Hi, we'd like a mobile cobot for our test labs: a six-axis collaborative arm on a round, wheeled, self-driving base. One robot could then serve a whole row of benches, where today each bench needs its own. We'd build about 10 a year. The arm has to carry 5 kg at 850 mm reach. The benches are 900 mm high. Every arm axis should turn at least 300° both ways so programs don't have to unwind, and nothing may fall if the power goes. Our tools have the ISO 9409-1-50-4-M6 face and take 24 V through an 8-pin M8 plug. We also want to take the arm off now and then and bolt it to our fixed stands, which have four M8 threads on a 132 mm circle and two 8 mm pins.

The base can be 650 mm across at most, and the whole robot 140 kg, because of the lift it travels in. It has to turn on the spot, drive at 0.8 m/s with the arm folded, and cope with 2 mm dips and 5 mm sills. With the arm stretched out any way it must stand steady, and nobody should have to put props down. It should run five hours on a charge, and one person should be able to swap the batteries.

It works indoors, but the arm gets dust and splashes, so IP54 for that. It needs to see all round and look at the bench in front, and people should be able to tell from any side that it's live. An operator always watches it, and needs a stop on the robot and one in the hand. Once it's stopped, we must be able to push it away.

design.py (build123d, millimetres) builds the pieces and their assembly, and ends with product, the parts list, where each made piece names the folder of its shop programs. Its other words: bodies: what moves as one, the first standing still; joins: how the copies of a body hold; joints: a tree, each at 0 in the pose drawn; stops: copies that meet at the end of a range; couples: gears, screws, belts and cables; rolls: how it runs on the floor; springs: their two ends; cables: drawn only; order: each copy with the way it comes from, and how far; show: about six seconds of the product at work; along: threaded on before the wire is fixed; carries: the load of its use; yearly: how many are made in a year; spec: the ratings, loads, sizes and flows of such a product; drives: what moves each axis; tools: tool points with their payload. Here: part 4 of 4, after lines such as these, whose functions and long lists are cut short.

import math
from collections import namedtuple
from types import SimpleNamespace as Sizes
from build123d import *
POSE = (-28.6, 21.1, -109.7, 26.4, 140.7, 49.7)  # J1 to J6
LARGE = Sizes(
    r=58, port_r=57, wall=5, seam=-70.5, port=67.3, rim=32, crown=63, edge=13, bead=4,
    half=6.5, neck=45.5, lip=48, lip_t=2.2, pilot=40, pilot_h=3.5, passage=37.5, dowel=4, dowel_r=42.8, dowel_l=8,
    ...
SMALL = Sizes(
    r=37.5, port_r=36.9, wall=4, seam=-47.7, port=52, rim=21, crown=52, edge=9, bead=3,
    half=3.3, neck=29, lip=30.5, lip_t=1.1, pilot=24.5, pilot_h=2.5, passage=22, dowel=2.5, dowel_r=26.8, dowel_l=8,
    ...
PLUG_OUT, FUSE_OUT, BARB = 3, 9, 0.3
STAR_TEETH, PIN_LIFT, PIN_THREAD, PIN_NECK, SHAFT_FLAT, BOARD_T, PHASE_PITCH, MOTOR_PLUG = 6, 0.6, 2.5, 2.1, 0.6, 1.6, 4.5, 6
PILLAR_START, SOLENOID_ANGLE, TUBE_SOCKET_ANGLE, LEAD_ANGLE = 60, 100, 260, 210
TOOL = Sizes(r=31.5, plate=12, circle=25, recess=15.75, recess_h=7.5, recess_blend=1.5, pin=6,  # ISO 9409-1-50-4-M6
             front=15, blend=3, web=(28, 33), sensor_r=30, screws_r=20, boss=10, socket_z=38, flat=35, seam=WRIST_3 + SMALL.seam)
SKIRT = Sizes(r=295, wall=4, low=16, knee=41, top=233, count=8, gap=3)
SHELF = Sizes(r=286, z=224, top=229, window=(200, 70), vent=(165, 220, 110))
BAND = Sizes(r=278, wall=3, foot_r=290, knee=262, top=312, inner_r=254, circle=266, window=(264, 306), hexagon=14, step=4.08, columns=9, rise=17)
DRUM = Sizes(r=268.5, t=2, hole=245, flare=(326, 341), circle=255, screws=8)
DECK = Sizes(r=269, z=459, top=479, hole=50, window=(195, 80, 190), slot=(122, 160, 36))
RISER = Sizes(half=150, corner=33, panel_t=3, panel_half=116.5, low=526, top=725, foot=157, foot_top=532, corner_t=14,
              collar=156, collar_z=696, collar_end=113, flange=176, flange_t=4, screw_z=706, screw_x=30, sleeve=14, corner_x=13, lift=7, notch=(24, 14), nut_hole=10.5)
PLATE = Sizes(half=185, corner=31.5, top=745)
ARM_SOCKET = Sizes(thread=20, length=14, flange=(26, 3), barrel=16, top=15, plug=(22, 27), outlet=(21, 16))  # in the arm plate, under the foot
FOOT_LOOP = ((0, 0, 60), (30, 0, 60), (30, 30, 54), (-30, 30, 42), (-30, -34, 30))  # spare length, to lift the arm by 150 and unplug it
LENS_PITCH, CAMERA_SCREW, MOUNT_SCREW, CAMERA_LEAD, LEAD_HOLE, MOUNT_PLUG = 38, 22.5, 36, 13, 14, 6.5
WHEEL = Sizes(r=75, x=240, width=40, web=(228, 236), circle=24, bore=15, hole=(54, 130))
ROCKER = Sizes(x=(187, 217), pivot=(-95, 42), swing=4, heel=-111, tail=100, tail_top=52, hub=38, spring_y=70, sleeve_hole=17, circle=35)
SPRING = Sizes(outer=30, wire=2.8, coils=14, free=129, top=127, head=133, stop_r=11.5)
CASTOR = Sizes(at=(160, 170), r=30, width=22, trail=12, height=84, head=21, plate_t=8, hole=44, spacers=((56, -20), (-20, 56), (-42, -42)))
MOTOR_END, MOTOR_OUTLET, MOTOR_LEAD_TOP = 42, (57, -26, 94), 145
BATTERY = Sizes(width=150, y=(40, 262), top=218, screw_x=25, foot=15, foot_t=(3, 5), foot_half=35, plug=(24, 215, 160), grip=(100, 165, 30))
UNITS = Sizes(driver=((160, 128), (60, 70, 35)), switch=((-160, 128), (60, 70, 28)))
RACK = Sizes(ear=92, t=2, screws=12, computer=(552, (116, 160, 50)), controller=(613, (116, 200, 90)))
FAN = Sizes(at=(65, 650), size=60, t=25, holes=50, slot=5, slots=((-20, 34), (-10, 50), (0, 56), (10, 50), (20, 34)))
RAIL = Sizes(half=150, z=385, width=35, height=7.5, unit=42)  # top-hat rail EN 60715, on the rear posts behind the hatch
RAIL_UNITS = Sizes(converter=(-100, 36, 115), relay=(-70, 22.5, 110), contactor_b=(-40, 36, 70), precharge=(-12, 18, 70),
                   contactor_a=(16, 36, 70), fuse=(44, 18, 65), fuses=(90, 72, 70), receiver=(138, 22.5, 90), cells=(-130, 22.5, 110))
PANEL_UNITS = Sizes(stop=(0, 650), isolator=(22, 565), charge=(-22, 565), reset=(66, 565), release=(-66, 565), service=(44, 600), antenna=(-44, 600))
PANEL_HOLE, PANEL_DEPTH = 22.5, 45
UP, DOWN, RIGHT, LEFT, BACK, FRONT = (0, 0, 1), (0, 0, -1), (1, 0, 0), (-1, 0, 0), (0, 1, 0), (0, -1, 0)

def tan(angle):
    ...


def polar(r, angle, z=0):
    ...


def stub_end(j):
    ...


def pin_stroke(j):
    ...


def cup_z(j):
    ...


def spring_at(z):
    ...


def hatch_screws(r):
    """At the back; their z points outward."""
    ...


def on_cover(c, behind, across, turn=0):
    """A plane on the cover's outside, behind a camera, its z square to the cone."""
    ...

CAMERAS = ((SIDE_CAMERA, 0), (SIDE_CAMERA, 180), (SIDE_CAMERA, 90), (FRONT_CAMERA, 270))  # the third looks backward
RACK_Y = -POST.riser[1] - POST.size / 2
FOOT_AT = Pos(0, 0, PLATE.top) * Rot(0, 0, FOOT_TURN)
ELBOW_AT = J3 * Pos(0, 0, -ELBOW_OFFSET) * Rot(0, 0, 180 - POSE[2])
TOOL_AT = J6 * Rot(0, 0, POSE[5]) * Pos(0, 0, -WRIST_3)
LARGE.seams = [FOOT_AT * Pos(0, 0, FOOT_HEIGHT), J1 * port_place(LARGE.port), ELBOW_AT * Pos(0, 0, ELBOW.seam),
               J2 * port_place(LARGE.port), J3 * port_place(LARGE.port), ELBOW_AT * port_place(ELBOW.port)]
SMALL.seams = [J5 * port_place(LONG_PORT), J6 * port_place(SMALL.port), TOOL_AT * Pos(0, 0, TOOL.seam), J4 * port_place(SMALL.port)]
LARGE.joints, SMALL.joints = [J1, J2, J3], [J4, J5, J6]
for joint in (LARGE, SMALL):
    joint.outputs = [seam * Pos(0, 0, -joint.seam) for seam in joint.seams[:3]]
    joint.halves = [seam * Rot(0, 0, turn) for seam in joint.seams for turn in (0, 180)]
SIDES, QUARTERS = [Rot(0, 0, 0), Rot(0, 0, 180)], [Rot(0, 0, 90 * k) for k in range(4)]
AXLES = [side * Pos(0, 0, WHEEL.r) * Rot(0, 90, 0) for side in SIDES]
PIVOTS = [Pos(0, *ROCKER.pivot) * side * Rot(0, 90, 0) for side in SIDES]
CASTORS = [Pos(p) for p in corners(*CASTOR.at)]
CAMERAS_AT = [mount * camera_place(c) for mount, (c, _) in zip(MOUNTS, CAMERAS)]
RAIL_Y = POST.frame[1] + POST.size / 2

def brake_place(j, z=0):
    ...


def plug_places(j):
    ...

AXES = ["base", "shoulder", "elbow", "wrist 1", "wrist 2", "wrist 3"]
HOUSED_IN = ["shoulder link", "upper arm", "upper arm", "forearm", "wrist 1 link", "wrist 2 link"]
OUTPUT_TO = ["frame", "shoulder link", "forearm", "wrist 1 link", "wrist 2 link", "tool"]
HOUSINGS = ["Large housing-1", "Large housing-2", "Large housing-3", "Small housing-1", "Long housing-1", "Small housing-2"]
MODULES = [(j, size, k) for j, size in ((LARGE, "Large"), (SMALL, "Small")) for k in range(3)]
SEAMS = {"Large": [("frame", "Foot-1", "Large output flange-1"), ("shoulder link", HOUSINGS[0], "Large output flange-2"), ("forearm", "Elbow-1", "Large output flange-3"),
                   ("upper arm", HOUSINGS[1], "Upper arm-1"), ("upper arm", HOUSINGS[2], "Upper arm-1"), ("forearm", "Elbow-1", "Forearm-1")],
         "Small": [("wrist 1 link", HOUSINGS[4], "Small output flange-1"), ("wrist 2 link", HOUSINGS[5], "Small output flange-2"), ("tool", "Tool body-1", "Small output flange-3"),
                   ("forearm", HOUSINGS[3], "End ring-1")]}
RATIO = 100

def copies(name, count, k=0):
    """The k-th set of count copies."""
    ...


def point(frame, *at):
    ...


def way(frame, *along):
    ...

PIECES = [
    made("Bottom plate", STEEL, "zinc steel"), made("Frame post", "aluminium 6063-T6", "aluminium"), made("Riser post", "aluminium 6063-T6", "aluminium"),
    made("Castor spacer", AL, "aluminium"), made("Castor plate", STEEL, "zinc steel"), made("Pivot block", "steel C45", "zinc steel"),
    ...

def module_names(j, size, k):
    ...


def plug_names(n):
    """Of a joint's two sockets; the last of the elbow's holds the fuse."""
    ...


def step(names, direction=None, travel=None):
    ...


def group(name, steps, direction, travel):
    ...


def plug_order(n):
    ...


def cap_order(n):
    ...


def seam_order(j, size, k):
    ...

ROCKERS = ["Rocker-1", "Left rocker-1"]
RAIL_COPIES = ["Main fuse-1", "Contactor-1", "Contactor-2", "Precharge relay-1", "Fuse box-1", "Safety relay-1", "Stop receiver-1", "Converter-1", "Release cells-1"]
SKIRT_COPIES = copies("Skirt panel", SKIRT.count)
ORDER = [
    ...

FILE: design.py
    *group("tool flange", [step("Tool body-1"), step("Tool socket-1", way(TOOL_AT, *BACK), 15), step("Sensor pin-2", way(TOOL_AT, *DOWN), 20),
                           *group("tool face", [step("Tool plate-1"), step("Sensor pin-1", way(TOOL_AT, *UP), 10), step("Force sensor-1", way(TOOL_AT, *UP), 10),
                                                step(copies("Tool plate screw", 3), way(TOOL_AT, *UP), 25)], way(TOOL_AT, *DOWN), 20),
                           step(copies("Sensor screw", 3), way(TOOL_AT, *UP), 35)], way(TOOL_AT, *DOWN), 20), *seam_order(SMALL, "Small", 2),
    # Each harness is made up and tested beforehand; as the arm grows, its three plugs are drawn through the liner one after another. They are latched in, and the joints are closed.
    *[s for n in range(len(MODULES)) for s in plug_order(n) + cap_order(n)],
    # Last on, and first off for service: batteries, skirt panels and hatch.
    step("Battery-1", BACK, 260), step("Battery-2", FRONT, 260), step(copies("Battery screw", 4), UP, 20),
    *[step(name, polar(1, 360 / SKIRT.count * k), 40) for k, name in enumerate(SKIRT_COPIES)],
    step("Hatch-1", BACK, 20), *[step(f"Hatch screw-{k + 1}", tuple(p.z_dir), 15) for k, p in enumerate(hatch_screws(DRUM.r))]]

BODIES = {"frame": [], "shoulder link": [], "upper arm": ["Upper arm-1"], "forearm": ["Elbow-1", "Forearm-1", "End ring-1", "End ring pin-1"], "wrist 1 link": [], "wrist 2 link": [],
          "tool": ["Tool body-1", "Force sensor-1", "Tool plate-1", "Tool socket-1", *copies("Tool plate screw", 3), *copies("Sensor screw", 3), *copies("Sensor pin", 2)]}
JOINS = [["End ring-1", "Forearm-1", "glue"], ["End ring pin-1", "Forearm-1", "press"], ["Sensor pin-1", "Tool plate-1", "press"], ["Sensor pin-2", "Tool body-1", "press"],
         *[[pin, "Arm plate-1", "press"] for pin in copies("Foot pin", 2)], *[[name, "Mounting rail-1", "snap"] for name in RAIL_COPIES],
         *[[name, f"Riser collar-{k + 1}", "press"] for k in range(2) for name in copies("Collar sleeve", 6, k)],
         *[[f"Diffuser-{k}", f"Light band-{k}", "glue"] for k in range(1, 5)], *[["Light strip-1", f"Light band-{k}", "glue"] for k in range(1, 5)],
         *[[name, seat, "snap"] for name in SKIRT_COPIES for seat in ("Bottom plate-1", "Shelf-1")], *[[name, "Drum-1", "press"] for name in copies("Hatch nut", 4)],
         # The sheet flows into the groove of a clinch nut's shank
         *[[name, panel, "press"] for k, panel in enumerate(("Rear panel-1", "Front panel-1")) for name in copies("Riser nut", 2, k)],
         *[[name, seat, "press"] for name, seat in (("Shelf grommet-1", "Shelf-1"), ("Deck grommet-1", "Deck-1"), ("Slot grommet-1", "Deck-1"))],
         *[[name, "Deck cover-1", "press"] for name in copies("Camera grommet", len(CAMERAS))], *[[name, f"Side mount-{k + 1}", "press"] for k in range(3) for name in copies("Mount plug", 2, k)],
         # The cameras are sold with their windows in
         *[[window, body, "glue"] for k, body in enumerate(copies("Side camera", 3) + ["Front camera-1"]) for window in copies("Camera window", 3, k)]]
JOINTS, COUPLES, DRIVES, STOPS, SPRINGS = [], [], [], [], []
# Travel about the drawn pose: two turns on every axis. The controller keeps the arm off itself, the base and the floor.
RANGES = [[-360 - POSE[0], 360 - POSE[0]], *[[-360 + angle, 360 + angle] for angle in POSE[1:3]], *[[-360 - angle, 360 - angle] for angle in POSE[3:]]]

for n, (j, size, k) in enumerate(MODULES):
    of, axis, at = module_names(j, size, k), AXES[n], {"at": point(j.joints[k], 0, 0, j.cross[0]), "axis": way(j.joints[k], *UP)}
    BODIES[HOUSED_IN[n]] += [HOUSINGS[n], *of("cap", "gasket", "cap screw", "cap bolt", "crossed-roller outer ring", "bearing screw", "lip seal", "circular spline", "bearing plate", "motor housing",
                                              "spline screw", "stator", "bearing outer ring", "pillar", "drive board", "board screw", "brake solenoid", "socket", "motor socket", "motor plug", "brake cover"), *plug_names(n)]
    BODIES[HOUSED_IN[n]] += of("motor screw") if j is LARGE else []
    BODIES[OUTPUT_TO[n]] += of("crossed-roller inner ring", "output flange", "cable tube", "tube screw", "tube bearing inner ring", "liner", "output screw", "flexspline", "output encoder ring")
    # The brake star turns with the rotor by friction alone, its linings squeezed between collar and pressure ring by the wave spring, so that it slips when it strikes the pin
    BODIES[f"{axis} rotor"] = of("motor shaft", "nose seal", "rotor", "wave generator", "retaining ring", "bearing inner ring", "tube bearing outer ring",
                                 "brake collar", "brake lining", "brake star", "pressure ring", "wave spring", "brake nut", "nut screw", "motor encoder ring")
    BODIES[f"{axis} brake"] = of("brake plunger", "brake pin")
    JOINS += [[a, b, how] for part, seat, how in (
        ("stator", "motor housing", "glue"), ("rotor", "motor shaft", "glue"), ("wave generator", "motor shaft", "press"), ("bearing inner ring", "motor shaft", "press"),
        ("retaining ring", "motor shaft", "snap"), ("nose seal", "motor shaft", "press"), ("tube bearing outer ring", "motor shaft", "press"), ("brake collar", "motor shaft", "press"),
        ("brake lining", "brake star", "glue"), ("motor plug", "motor housing", "glue"), ("motor encoder ring", "brake nut", "glue"), ("output encoder ring", "cable tube", "glue"),
        ("liner", "cable tube", "glue"), ("socket", "drive board", "solder"), ("motor socket", "drive board", "solder"), ("brake solenoid", "drive board", "solder")) for a in of(part) for b in of(seat)]
    JOINS += [[*of("lip seal"), HOUSINGS[n], "press"], *[[a, b, "press"] for a, b in zip(of("bearing outer ring"), of("bearing plate", "motor housing"))]]
    JOINS += [[name, of("socket")[i // 3], "snap"] for i, name in enumerate(plug_names(n))]
    on, moves = (OUTPUT_TO[n], HOUSED_IN[n]) if n < 2 else (HOUSED_IN[n], OUTPUT_TO[n])
    JOINTS += [{"name": axis, "type": "hinge", "on": on, "moves": moves, **at, "range": [round(v, 1) for v in RANGES[n]]},
               {"name": f"{axis} rotor", "type": "hinge", "on": HOUSED_IN[n], "moves": f"{axis} rotor", **at},
               # The coil holds the pin up, and the solenoid's own spring holds it down
               {"name": f"{axis} brake", "type": "slide", "on": HOUSED_IN[n], "moves": f"{axis} brake", "at": point(j.joints[k], *brake_place(j, j.board)[0]), "axis": at["axis"],
                "range": [-round(pin_stroke(j), 1), 0], "holds_by": of("brake plunger", "brake solenoid")}]
    STOPS += [{"joint": f"{axis} brake", "at": end, "between": of("brake plunger", "brake solenoid")} for end in JOINTS[-1]["range"]]
    COUPLES.append({"follows": f"{axis} rotor", "drive": axis, "ratio": RATIO if n < 2 else -RATIO, "between": of("wave generator", "flexspline"), "unit": True})
    # Rated: the motor's torque through the gear, at 75% in the large joints and 60% in the small.
    # The brake nut is set with a torque wrench until the star slips at 1.3 or 0.2 Nm (114 or 26 N on two linings): 130 or 20 Nm held, 173 or 33 Nm on a gear that is driven back.
    DRIVES.append({"joint": axis, "by": of("stator", "rotor"), "rated": 115 if j is LARGE else 12, "peak": 150 if j is LARGE else 28, "speed": 180, "brake": True})

for j, size in ((LARGE, "Large"), (SMALL, "Small")):
    for k, (body, bored, piloted) in enumerate(SEAMS[size]):
        of = module_names(j, size, k)
        BODIES[body] += of("clamp", "clamp screw", "band", "dowel")
        JOINS += [[*of("dowel"), piloted, "press"], *[[half, piece, "clamp"] for half in of("clamp") for piece in (bored, piloted)]]

for k, side in enumerate(("right", "left")):
    of, rocker = lambda name, count=1: copies(name, count, k), f"{side} rocker"
    BODIES[rocker] = [ROCKERS[k]] + of("Pivot bush", 2) + of("Wheel bearing outer ring") + of("Bearing retainer") + of("Keeper screw", 4) + of("Gearmotor") + of("Gearmotor screw", 4)
    BODIES[f"{side} wheel"] = of("Axle") + of("Circlip") + of("Wheel") + of("Wheel screw", 4) + of("Wheel bearing inner ring") + of("Gearmotor shaft")
    JOINS += [*[[name, ROCKERS[k], "press"] for name in of("Pivot bush", 2) + of("Wheel bearing outer ring")], [*of("Circlip"), *of("Axle"), "snap"], [*of("Wheel bearing inner ring"), *of("Axle"), "press"]]
    JOINTS += [{"name": rocker, "type": "hinge", "on": "frame", "moves": rocker, "at": point(PIVOTS[k], 0, 0, sum(ROCKER.x) / 2), "axis": list(LEFT), "range": [-ROCKER.swing, ROCKER.swing]},
               {"name": f"{side} wheel", "type": "hinge", "on": rocker, "moves": f"{side} wheel", "at": point(AXLES[k], 0, 0, WHEEL.x), "axis": list(RIGHT)}]
    STOPS += [{"joint": rocker, "at": end, "between": [ROCKERS[k], stop]} for end, stop in ((-ROCKER.swing, *of("Spring sleeve")), (ROCKER.swing, "Bottom plate-1"))]
    SPRINGS.append({"copy": of("Rocker spring")[0], "from": [rocker, list(spring_at(ROCKER.tail_top)[k])], "to": ["frame", list(spring_at(SPRING.top)[k])]})
    DRIVES.append({"joint": f"{side} wheel", "by": of("Gearmotor") + of("Gearmotor shaft"), "rated": 11, "peak": 30, "speed": 764, "brake": True})

for k, at in enumerate(CASTORS, 1):
    BODIES[f"castor {k} fork"], BODIES[f"castor {k} wheel"] = [f"Castor fork-{k}"], [f"Castor wheel-{k}"]
    JOINTS += [{"name": f"castor {k} swivel", "type": "hinge", "on": "frame", "moves": f"castor {k} fork", "at": point(at, 0, 0, CASTOR.height - 12), "axis": list(UP)},
               {"name": f"castor {k} wheel", "type": "hinge", "on": f"castor {k} fork", "moves": f"castor {k} wheel", "at": point(at, 0, CASTOR.trail, CASTOR.r), "axis": list(RIGHT)}]


def lead(d, finish, *stations):
    """A cable along straight runs between (body, point) stations, each corner rounded to three diameters."""
    spots, through = [Vector(*p) for _, p in stations], []
    runs = [(b - a).normalized() for a, b in zip(spots, spots[1:])]
    for (body, _), spot, before, after in zip(stations, spots, runs[:1] + runs, runs + runs[-1:]):
        reach = 3.05 * d * tan(before.get_angle(after) / 2)
        for p, run in ((spot - before * reach, before), (spot + after * reach, after)) if reach > 0.01 else ((spot, after),):
            through.append([body, [round(v, 2) for v in p], [round(v, 4) for v in run]])
    return {"d": d, "finish": finish, "through": through}


def wire(d, finish, *points):
    return lead(d, finish, *[("frame", p) for p in points])


def hop(d, finish, start, end, level, *by):
    """From one terminal to another, along a level above or under both."""
    return wire(d, finish, start, *[(*p[:2], level) for p in (start, *by, end)], end)


def harness(d, *stations):
    """Minus, the bus pair and plus as three loose cores, side by side across each bend; at a socket they part, to the ends of its three plugs."""
    spots = [Vector(*station[1]) for station in stations]
    normals = [(b - a).normalized().cross((c - b).normalized()) for a, b, c in zip(spots, spots[1:], spots[2:])]
    bends, across, rows = [(k, normal.normalized()) for k, normal in enumerate(normals, 1) if normal.length > 0.01], None, []
    for k, (spot, (body, _, *plugs)) in enumerate(zip(spots, stations)):
        normal = next((normal for at, normal in bends if at >= k), bends[-1][1])
        across = -normal if rows and normal.dot(across) < 0 else normal
        row = sorted(plugs, key=lambda p: across.dot(Vector(*p))) or [tuple(spot + across * 1.4 * d * side) for side in (-1, 0, 1)]
        rows.append([(body, p) for p in row])
    return [lead(d, finish, *core) for finish, core in zip((MINUS, SIGNAL, PLUS), zip(*rows))]


def at_socket(n, i):
    j, _, k = MODULES[n]
    plugs = [point(j.joints[k] * place, FUSE_OUT if "fuse" in name else PLUG_OUT, 0, 0) for name, place in zip(plug_names(n), plug_places(j))][3 * i:3 * i + 3]
    return HOUSED_IN[n], plugs[1], *plugs


def to_tube(n):
    """From a joint's board down its cable tube to the output."""
    j, _, k = MODULES[n]
    return [at_socket(n, 1), (HOUSED_IN[n], point(j.joints[k], 0, 0, j.board + BOARD_T + j.entry)), (OUTPUT_TO[n], point(j.joints[k], 0, 0, stub_end(j)))]


def to_port(n):
    """From a joint's board past its motor to the side port."""
    j, _, k = MODULES[n]
    return [at_socket(n, 0), *[(HOUSED_IN[n], point(j.joints[k], j.drop, 0, z)) for z in (j.board + BOARD_T + j.entry, 0)]]


def in_foot():
    """Round the hollow of the foot to the arm's plug."""
    z, reach = ARM_SOCKET.outlet
    return [("frame", point(FOOT_AT, *p)) for p in (*FOOT_LOOP, (0, FOOT_LOOP[-1][1], z), (0, -reach, z))]


def phase_lead(n, across):
    """From the winding out through the motor housing's window, and round to its solder cup."""
    j, _, k = MODULES[n]
    start, low, end = math.sqrt((j.stator_r - 1.5) ** 2 - across ** 2), j.stack[1] + j.winding / 2, j.lead_r + j.plug_t / 2
    out = max(j.stator_r - 1.5, end) + 3.1 * j.phase
    return lead(j.phase, POWER, *[(HOUSED_IN[n], point(j.joints[k] * Rot(0, 0, LEAD_ANGLE), u, across, z)) for u, z in ((start, low), (out, low), (out, cup_z(j)), (end, cup_z(j)))])


def on_unit(unit, dx, y):
    (x, _), size = unit
    return x + dx, y, SHELF.top + size[2]


def over(unit, y, dx=0):
    return unit[0] + dx, y, RAIL.z + RAIL.unit


def under(unit, y, dx=0):
    return unit[0] + dx, y, RAIL.z - RAIL.unit


def ahead_of(unit, dx, *turns):
    """From the face of a unit on the rail, through turns in plan, down to the last one."""
    x, z = unit[0] + dx, RAIL.z - 20
    return [(x, RAIL_Y + RAIL.height + unit[2], z), (x, turns[0][1], z), *[(*p[:2], z) for p in turns if p[0] != x], turns[-1]]


def to_panel(d, finish, start, unit, level=None):
    """Up through the deck's slot to the contacts of a unit in the rear panel: slanting, or along a level."""
    (x, y, _), lane = start, -unit[0]
    return wire(d, finish, start, *([(x, y, level), (lane, y, level)] if level else [(x, y, DECK.z - 19), (lane, y, RISER.foot_top)]), (lane, y, unit[1] - 11))


def to_battery(side, dx, finish, end, rise, level):
    """From the plug along the battery's flank, up through the shelf, and between the rear posts to the rail."""
    (plug, y, z), (lane, _, _) = BATTERY.plug, end
    x = -side * ((BATTERY.width + plug) / 2 + dx)
    return wire(5, finish, (x, side * y, z), (x, side * rise, z), (x, side * rise, level), (lane, side * rise, level), (lane, side * rise, UNDER_RAIL), (*end[:2], UNDER_RAIL), end)


def on_face(unit, x, ahead=0):
    """In the row of sockets of a unit in the riser."""
    low, (_, _, height) = unit
    return x, RACK_Y - RACK.t - ahead, low + height / 2


def from_computer(x, level=DECK.top + 25):
    """Out of its face, and down between deck and cover."""
    turn = on_face(RACK.computer, x, 18)
    return on_face(RACK.computer, x), turn, (*turn[:2], level)


def from_controller(x, lane):
    """Out of its face, and down in front of the computer's leads."""
    turn = on_face(RACK.controller, x, 30)
    return on_face(RACK.controller, x), turn, (lane, turn[1], DECK.top + 25)


def to_arm():
    """From the controller's face, back over its top, up to the socket in the arm plate."""
    level, (x, y, z) = RISER.top - 16, on_face(RACK.controller, 0, 22)
    return wire(7, POWER, on_face(RACK.controller, 0), (x, y, z), (x, y, level), (0, 0, level), (0, 0, PLATE.top - ARM_SOCKET.length))


def behind_computer(d, x, *onward):
    """From its back, behind the rear panel."""
    low, (_, depth, height) = RACK.computer
    z = low + height - 9
    return wire(d, SIGNAL, (x, RACK_Y + depth, z), (x, onward[0][1] if len(onward) > 1 else RACK_Y + depth + 15, z), *onward)


def through_deck(d, finish, start, y, level, end, *by):
    """From a unit in the riser down through the middle of the deck, and along a level to a terminal."""
    x, _, z = start[-1]
    return wire(d, finish, *start, (x, y, z), *[(*p[:2], level) for p in ((x, y), *by, end)], end)


def to_camera(k, x, *by):
    (c, turn), level = CAMERAS[k], DECK.top + 12
    drop = tuple(on_cover(c, CAMERA_LEAD + 1, 0, turn).origin)[:2]
    return wire(3.2, SIGNAL, point(CAMERAS_AT[k], 0, 0, 0), point(CAMERAS_AT[k], -14.3, 0, 0), *[(*p, level) for p in (drop, *by)], *from_computer(x, level)[::-1])


def to_motor(k, rocker, lane, dx, level):
    """Up from the motor, and by a bend that gives with its rocker's swing through the shelf."""
    (x, y, z), end = point(SIDES[k], *MOTOR_OUTLET), on_unit(UNITS.driver, dx, 100)
    return lead(7, POWER, *[(rocker, (x, y, height)) for height in (z, MOTOR_LEAD_TOP)],
                *[("frame", p) for p in ((x, lane, SHELF.z - 10), (x, lane, level), (end[0], lane, level), (*end[:2], level), end)])


POWER, SIGNAL, LOW, PLUS, MINUS = "orange rubber", "grey rubber", "brown rubber", "red rubber", "black rubber"
# Rails. 48 V, 40 A, in single cores of 6 mm2 (5 across) as far as the branch fuses: both batteries, main fuse, isolator, both contactors in series; the minus cores end on the fuse box's bar.
#   From the fuse box, in cables of two cores: arm controller (15 A, 1.5 mm2) and wheel driver (20 A, 2.5 mm2) from behind the contactors,
#   converter (5 A, 0.75 mm2) from behind the isolator, and charge socket (10 A, 1.5 mm2) from behind the main fuse.
# 24 V, 2 A, from the converter: light strip and safety relay, and from the relay's terminals the contactor coils, the precharge relay, the stop receiver and the wheel brakes.
# 12 V, 8 A: network switch and computer, which feeds the fans and, by USB, the cameras. The antenna serves computer and stop receiver; the service socket ends at the switch.
# Stop, category 1: the stop button, or the operator's hand-held transmitter, opens both channels of the safety relay. Its instant contacts make arm controller and wheel driver
#   brake with their motors; 0.5 s later its delayed contacts drop both contactors and the precharge relay, and all eight brakes close.
# Reset: the button's loop runs through both contactors' mirror contacts, the release button's closed contact and the charge socket's interlock, so there is no start with a contactor welded,
#   the release pressed or a charger plugged in. The first contactor closes without load; the precharge relay bridges the second with 4.7 ohm (12 A at most), and closes it when under 5 V are left across it.
# Wheels: the driver feeds each motor and its brake, and reads its encoder, by one hybrid cable; the computer commands it by CAN.
#   With the contactors open, the release button lifts both wheel brakes only while it is held down, so that the robot can be pushed.
#   The release cells feed this button too, over a terminal of their own at the safety relay, so that it works with flat batteries or the isolator off.
#   The button's core from the converter's 24 V has a diode spliced in, so that the cells feed nothing but the wheel brakes.
# Arm: 48 V and an RS-485 pair run from the controller, which gives 12.5 A at most, through the plug under the foot to J1 and on from board to board: PTFE cores of 2.5 mm2 as far as J3,
#   and 0.75 mm2 from the fuse of 7.5 A under its cap. Each board drives its motor through the motor plug (phase cores of 2.5 and 0.5 mm2), carries and switches its brake solenoid,
#   and reads its two code discs. J6 feeds the force sensor, and that the tool socket.
#   The cores have no sheath and lie loose in the liners: a full turn winds them round each other and takes up 2 mm, which their bends give.
U, R, P = UNITS, RAIL_UNITS, PANEL_UNITS
OVER_RAIL, UNDER_RAIL, FAN_Y = RAIL.z + RAIL.unit + 16, RAIL.z - RAIL.unit - 16, RISER.half - RISER.panel_t - FAN.t / 2
CABLES = [
    to_battery(1, -4, PLUS, under(R.fuse, 105, -4), 20, 250), to_battery(1, 4, MINUS, under(R.fuses, 105, -23), 28, 240),
    to_battery(-1, -4, PLUS, under(R.fuse, 105, 4), 20, 250), to_battery(-1, 4, MINUS, under(R.fuses, 105, -31), 28, 240),
    to_panel(5, PLUS, over(R.fuse, 111), P.isolator), to_panel(5, PLUS, over(R.contactor_a, 118), P.isolator),
    hop(5, PLUS, under(R.contactor_a, 108), under(R.contactor_b, 108), UNDER_RAIL), hop(5, PLUS, over(R.contactor_b, 138), over(R.fuses, 138, 19), OVER_RAIL),
    hop(5, PLUS, under(R.contactor_b, 115, -5), under(R.precharge, 115), UNDER_RAIL), hop(5, PLUS, over(R.precharge, 104), over(R.contactor_b, 104, -5), OVER_RAIL),
    hop(5, PLUS, over(R.contactor_a, 97), over(R.fuses, 97, 4), OVER_RAIL), hop(5, PLUS, over(R.fuse, 104), over(R.fuses, 104, -11), OVER_RAIL),
    through_deck(8, POWER, from_controller(-35, -5), -5, UNDER_RAIL - 12, under(R.fuses, 125, 15), (-5, 125)),
    wire(8, POWER, *ahead_of(R.fuses, 20, (U.driver[0][0], 192), on_unit(U.driver, 0, 140))),
    to_panel(7, POWER, over(R.fuses, 119, -26), P.charge), hop(5, POWER, under(R.fuses, 138), under(R.converter, 138), UNDER_RAIL),
    hop(3, LOW, over(R.converter, 150), over(R.relay, 150), OVER_RAIL), hop(3, LOW, under(R.cells, 113), under(R.relay, 113), UNDER_RAIL + 3), hop(4, SIGNAL, under(R.relay, 150), under(R.receiver, 150), UNDER_RAIL + 3),
    *[hop(3, LOW, under(a, y), under(b, y), UNDER_RAIL + 5) for a, b, y in ((R.relay, R.precharge, 121), (R.precharge, R.contactor_b, 126), (R.relay, R.contactor_a, 131))],  # coils
    *[hop(3, SIGNAL, under(R.relay, y), under(unit, y), UNDER_RAIL + 5) for unit, y in ((R.contactor_b, 97), (R.contactor_a, 102))],  # mirror contacts
    to_panel(4, SIGNAL, over(R.relay, 126), P.stop), to_panel(3, SIGNAL, over(R.relay, 111), P.reset), to_panel(3, SIGNAL, over(R.relay, 131), P.charge), to_panel(3, SIGNAL, over(R.relay, 135.5), P.release),
    through_deck(4, SIGNAL, from_controller(22, 15), 30, UNDER_RAIL - 27, under(R.relay, 165)), hop(4, SIGNAL, under(R.relay, 157), on_unit(U.driver, -15, 157), UNDER_RAIL + 3),
    to_panel(4, SIGNAL, on_unit(U.driver, 0, 111), P.release, OVER_RAIL + 4), to_panel(5, SIGNAL, on_unit(U.switch, 0, 118), P.service, OVER_RAIL + 4),
    to_panel(3, SIGNAL, over(R.receiver, 126), P.antenna, OVER_RAIL), behind_computer(3, -P.antenna[0], (-P.antenna[0], RISER.half - PANEL_DEPTH, P.antenna[1])),
    *[behind_computer(3, side * 24, *[(side * x, FAN_Y, FAN.at[1] - 20) for x in (24, FAN.at[0] - FAN.size / 2)]) for side in (1, -1)],
    hop(3, LOW, under(R.converter, 150, -10), on_unit(U.switch, 10, 150), UNDER_RAIL + 3),
    hop(3, LOW, under(R.converter, 165, -10), polar(BAND.inner_r + BAND.wall + 1.5, 161, sum(BAND.window) / 2 + 5), UNDER_RAIL + 3, (-175, 165)),

    through_deck(5, SIGNAL, from_controller(44, 35), -22, 360, on_unit(U.switch, 14, 102), (-146, -22)),
    through_deck(5, LOW, from_computer(-15), 25, UNDER_RAIL, under(R.converter, 104, 12), (-88, 25)), through_deck(5, SIGNAL, from_computer(-25), -10, 350, on_unit(U.switch, 0, 100), (-160, -10)),
    through_deck(4, SIGNAL, from_computer(25), 10, 338, on_unit(U.driver, -15, 100), (145, 10)), to_motor(0, "right rocker", -8, 5, 290), to_motor(1, "left rocker", 8, 20, 305),
    to_camera(0, 45, (45, 0)), to_camera(1, -45, (-150, -22), (-45, -22)), to_camera(2, -35, (-135, 165), (-165, 30), (-35, 30)), to_camera(3, 5),
    to_arm(), *harness(LARGE.core, *to_tube(0), *in_foot()),
    *harness(LARGE.core, *to_port(0), *to_tube(1)[::-1]), *harness(LARGE.core, *to_port(1), *to_port(2)[::-1]),
    *harness(SMALL.core, *to_tube(2), ("forearm", point(ELBOW_AT, 0, 0, 0)), *to_port(3)[::-1]),
    *harness(SMALL.core, *to_tube(3), *to_port(4)[::-1]), *harness(SMALL.core, *to_tube(4), *to_port(5)[::-1]),
    *harness(SMALL.core, *to_tube(5), ("tool", point(TOOL_AT, 0, 0, TOOL.web[0]))),
    lead(2.5, SIGNAL, *[("tool", point(TOOL_AT, 0, y, z)) for y, z in ((6, TOOL.web[0]), (6, TOOL.socket_z + 1), (TOOL.flat - 10, TOOL.socket_z + 1))]),
    *[phase_lead(n, way * PHASE_PITCH) for n in range(len(MODULES)) for way in (-1, 0, 1)]]

product = {
    "name": "Mobile manipulator with six-axis cobot arm",
    "yearly": 10,
    "pieces": {name: entry for piece in PIECES for name, entry in piece.items()},
    "bodies": BODIES,
    "joins": JOINS,
    "joints": JOINTS,
    "stops": STOPS,
    "couples": COUPLES,
    "springs": SPRINGS,
    "drives": DRIVES,
    "tools": [{"on": "Tool plate-1", "at": point(TOOL_AT, 0, 0, 0), "payload_kg": 5}],
    "carries": [{"on": ["Tool plate-1"], "newtons": 49}],
    "rolls": {"along": list(FRONT), "wheels": [["right wheel", "Wheel-1"], ["left wheel", "Wheel-2"], *[[f"castor {k} wheel", f"Castor wheel-{k}"] for k in range(1, 5)]]},
    "cables": CABLES,
    "order": ORDER,
    "show": [{"move": {"roll": 300}, "seconds": 1},
             {"move": {"base": 112, "shoulder": -30, "elbow": -25, "wrist 1": 40, "wrist 2": -50, "wrist 3": -90}, "seconds": 1.5},
             {"move": {"shoulder": -5, "elbow": -65, "wrist 1": 75}, "seconds": 1},
             {"move": {"wrist 3": 280}, "seconds": 2.1},
             {"move": {"roll": 0, **{axis: 0 for axis in AXES}}, "seconds": 1.8}],
    "spec": {"grams": 110000, "volts": 48, "watts": 400, "run_hours": 5,  # the mass is an estimate: 20.6 kg of arm, and a base of about 90
             "mates": [["Tool plate-1", "PCD 50"], ["Foot-1", "PCD 132"]],
             "loads": [{"joint": "shoulder", "newton_metres": 150}, {"joint": "wrist 1", "newton_metres": 28}]},
}
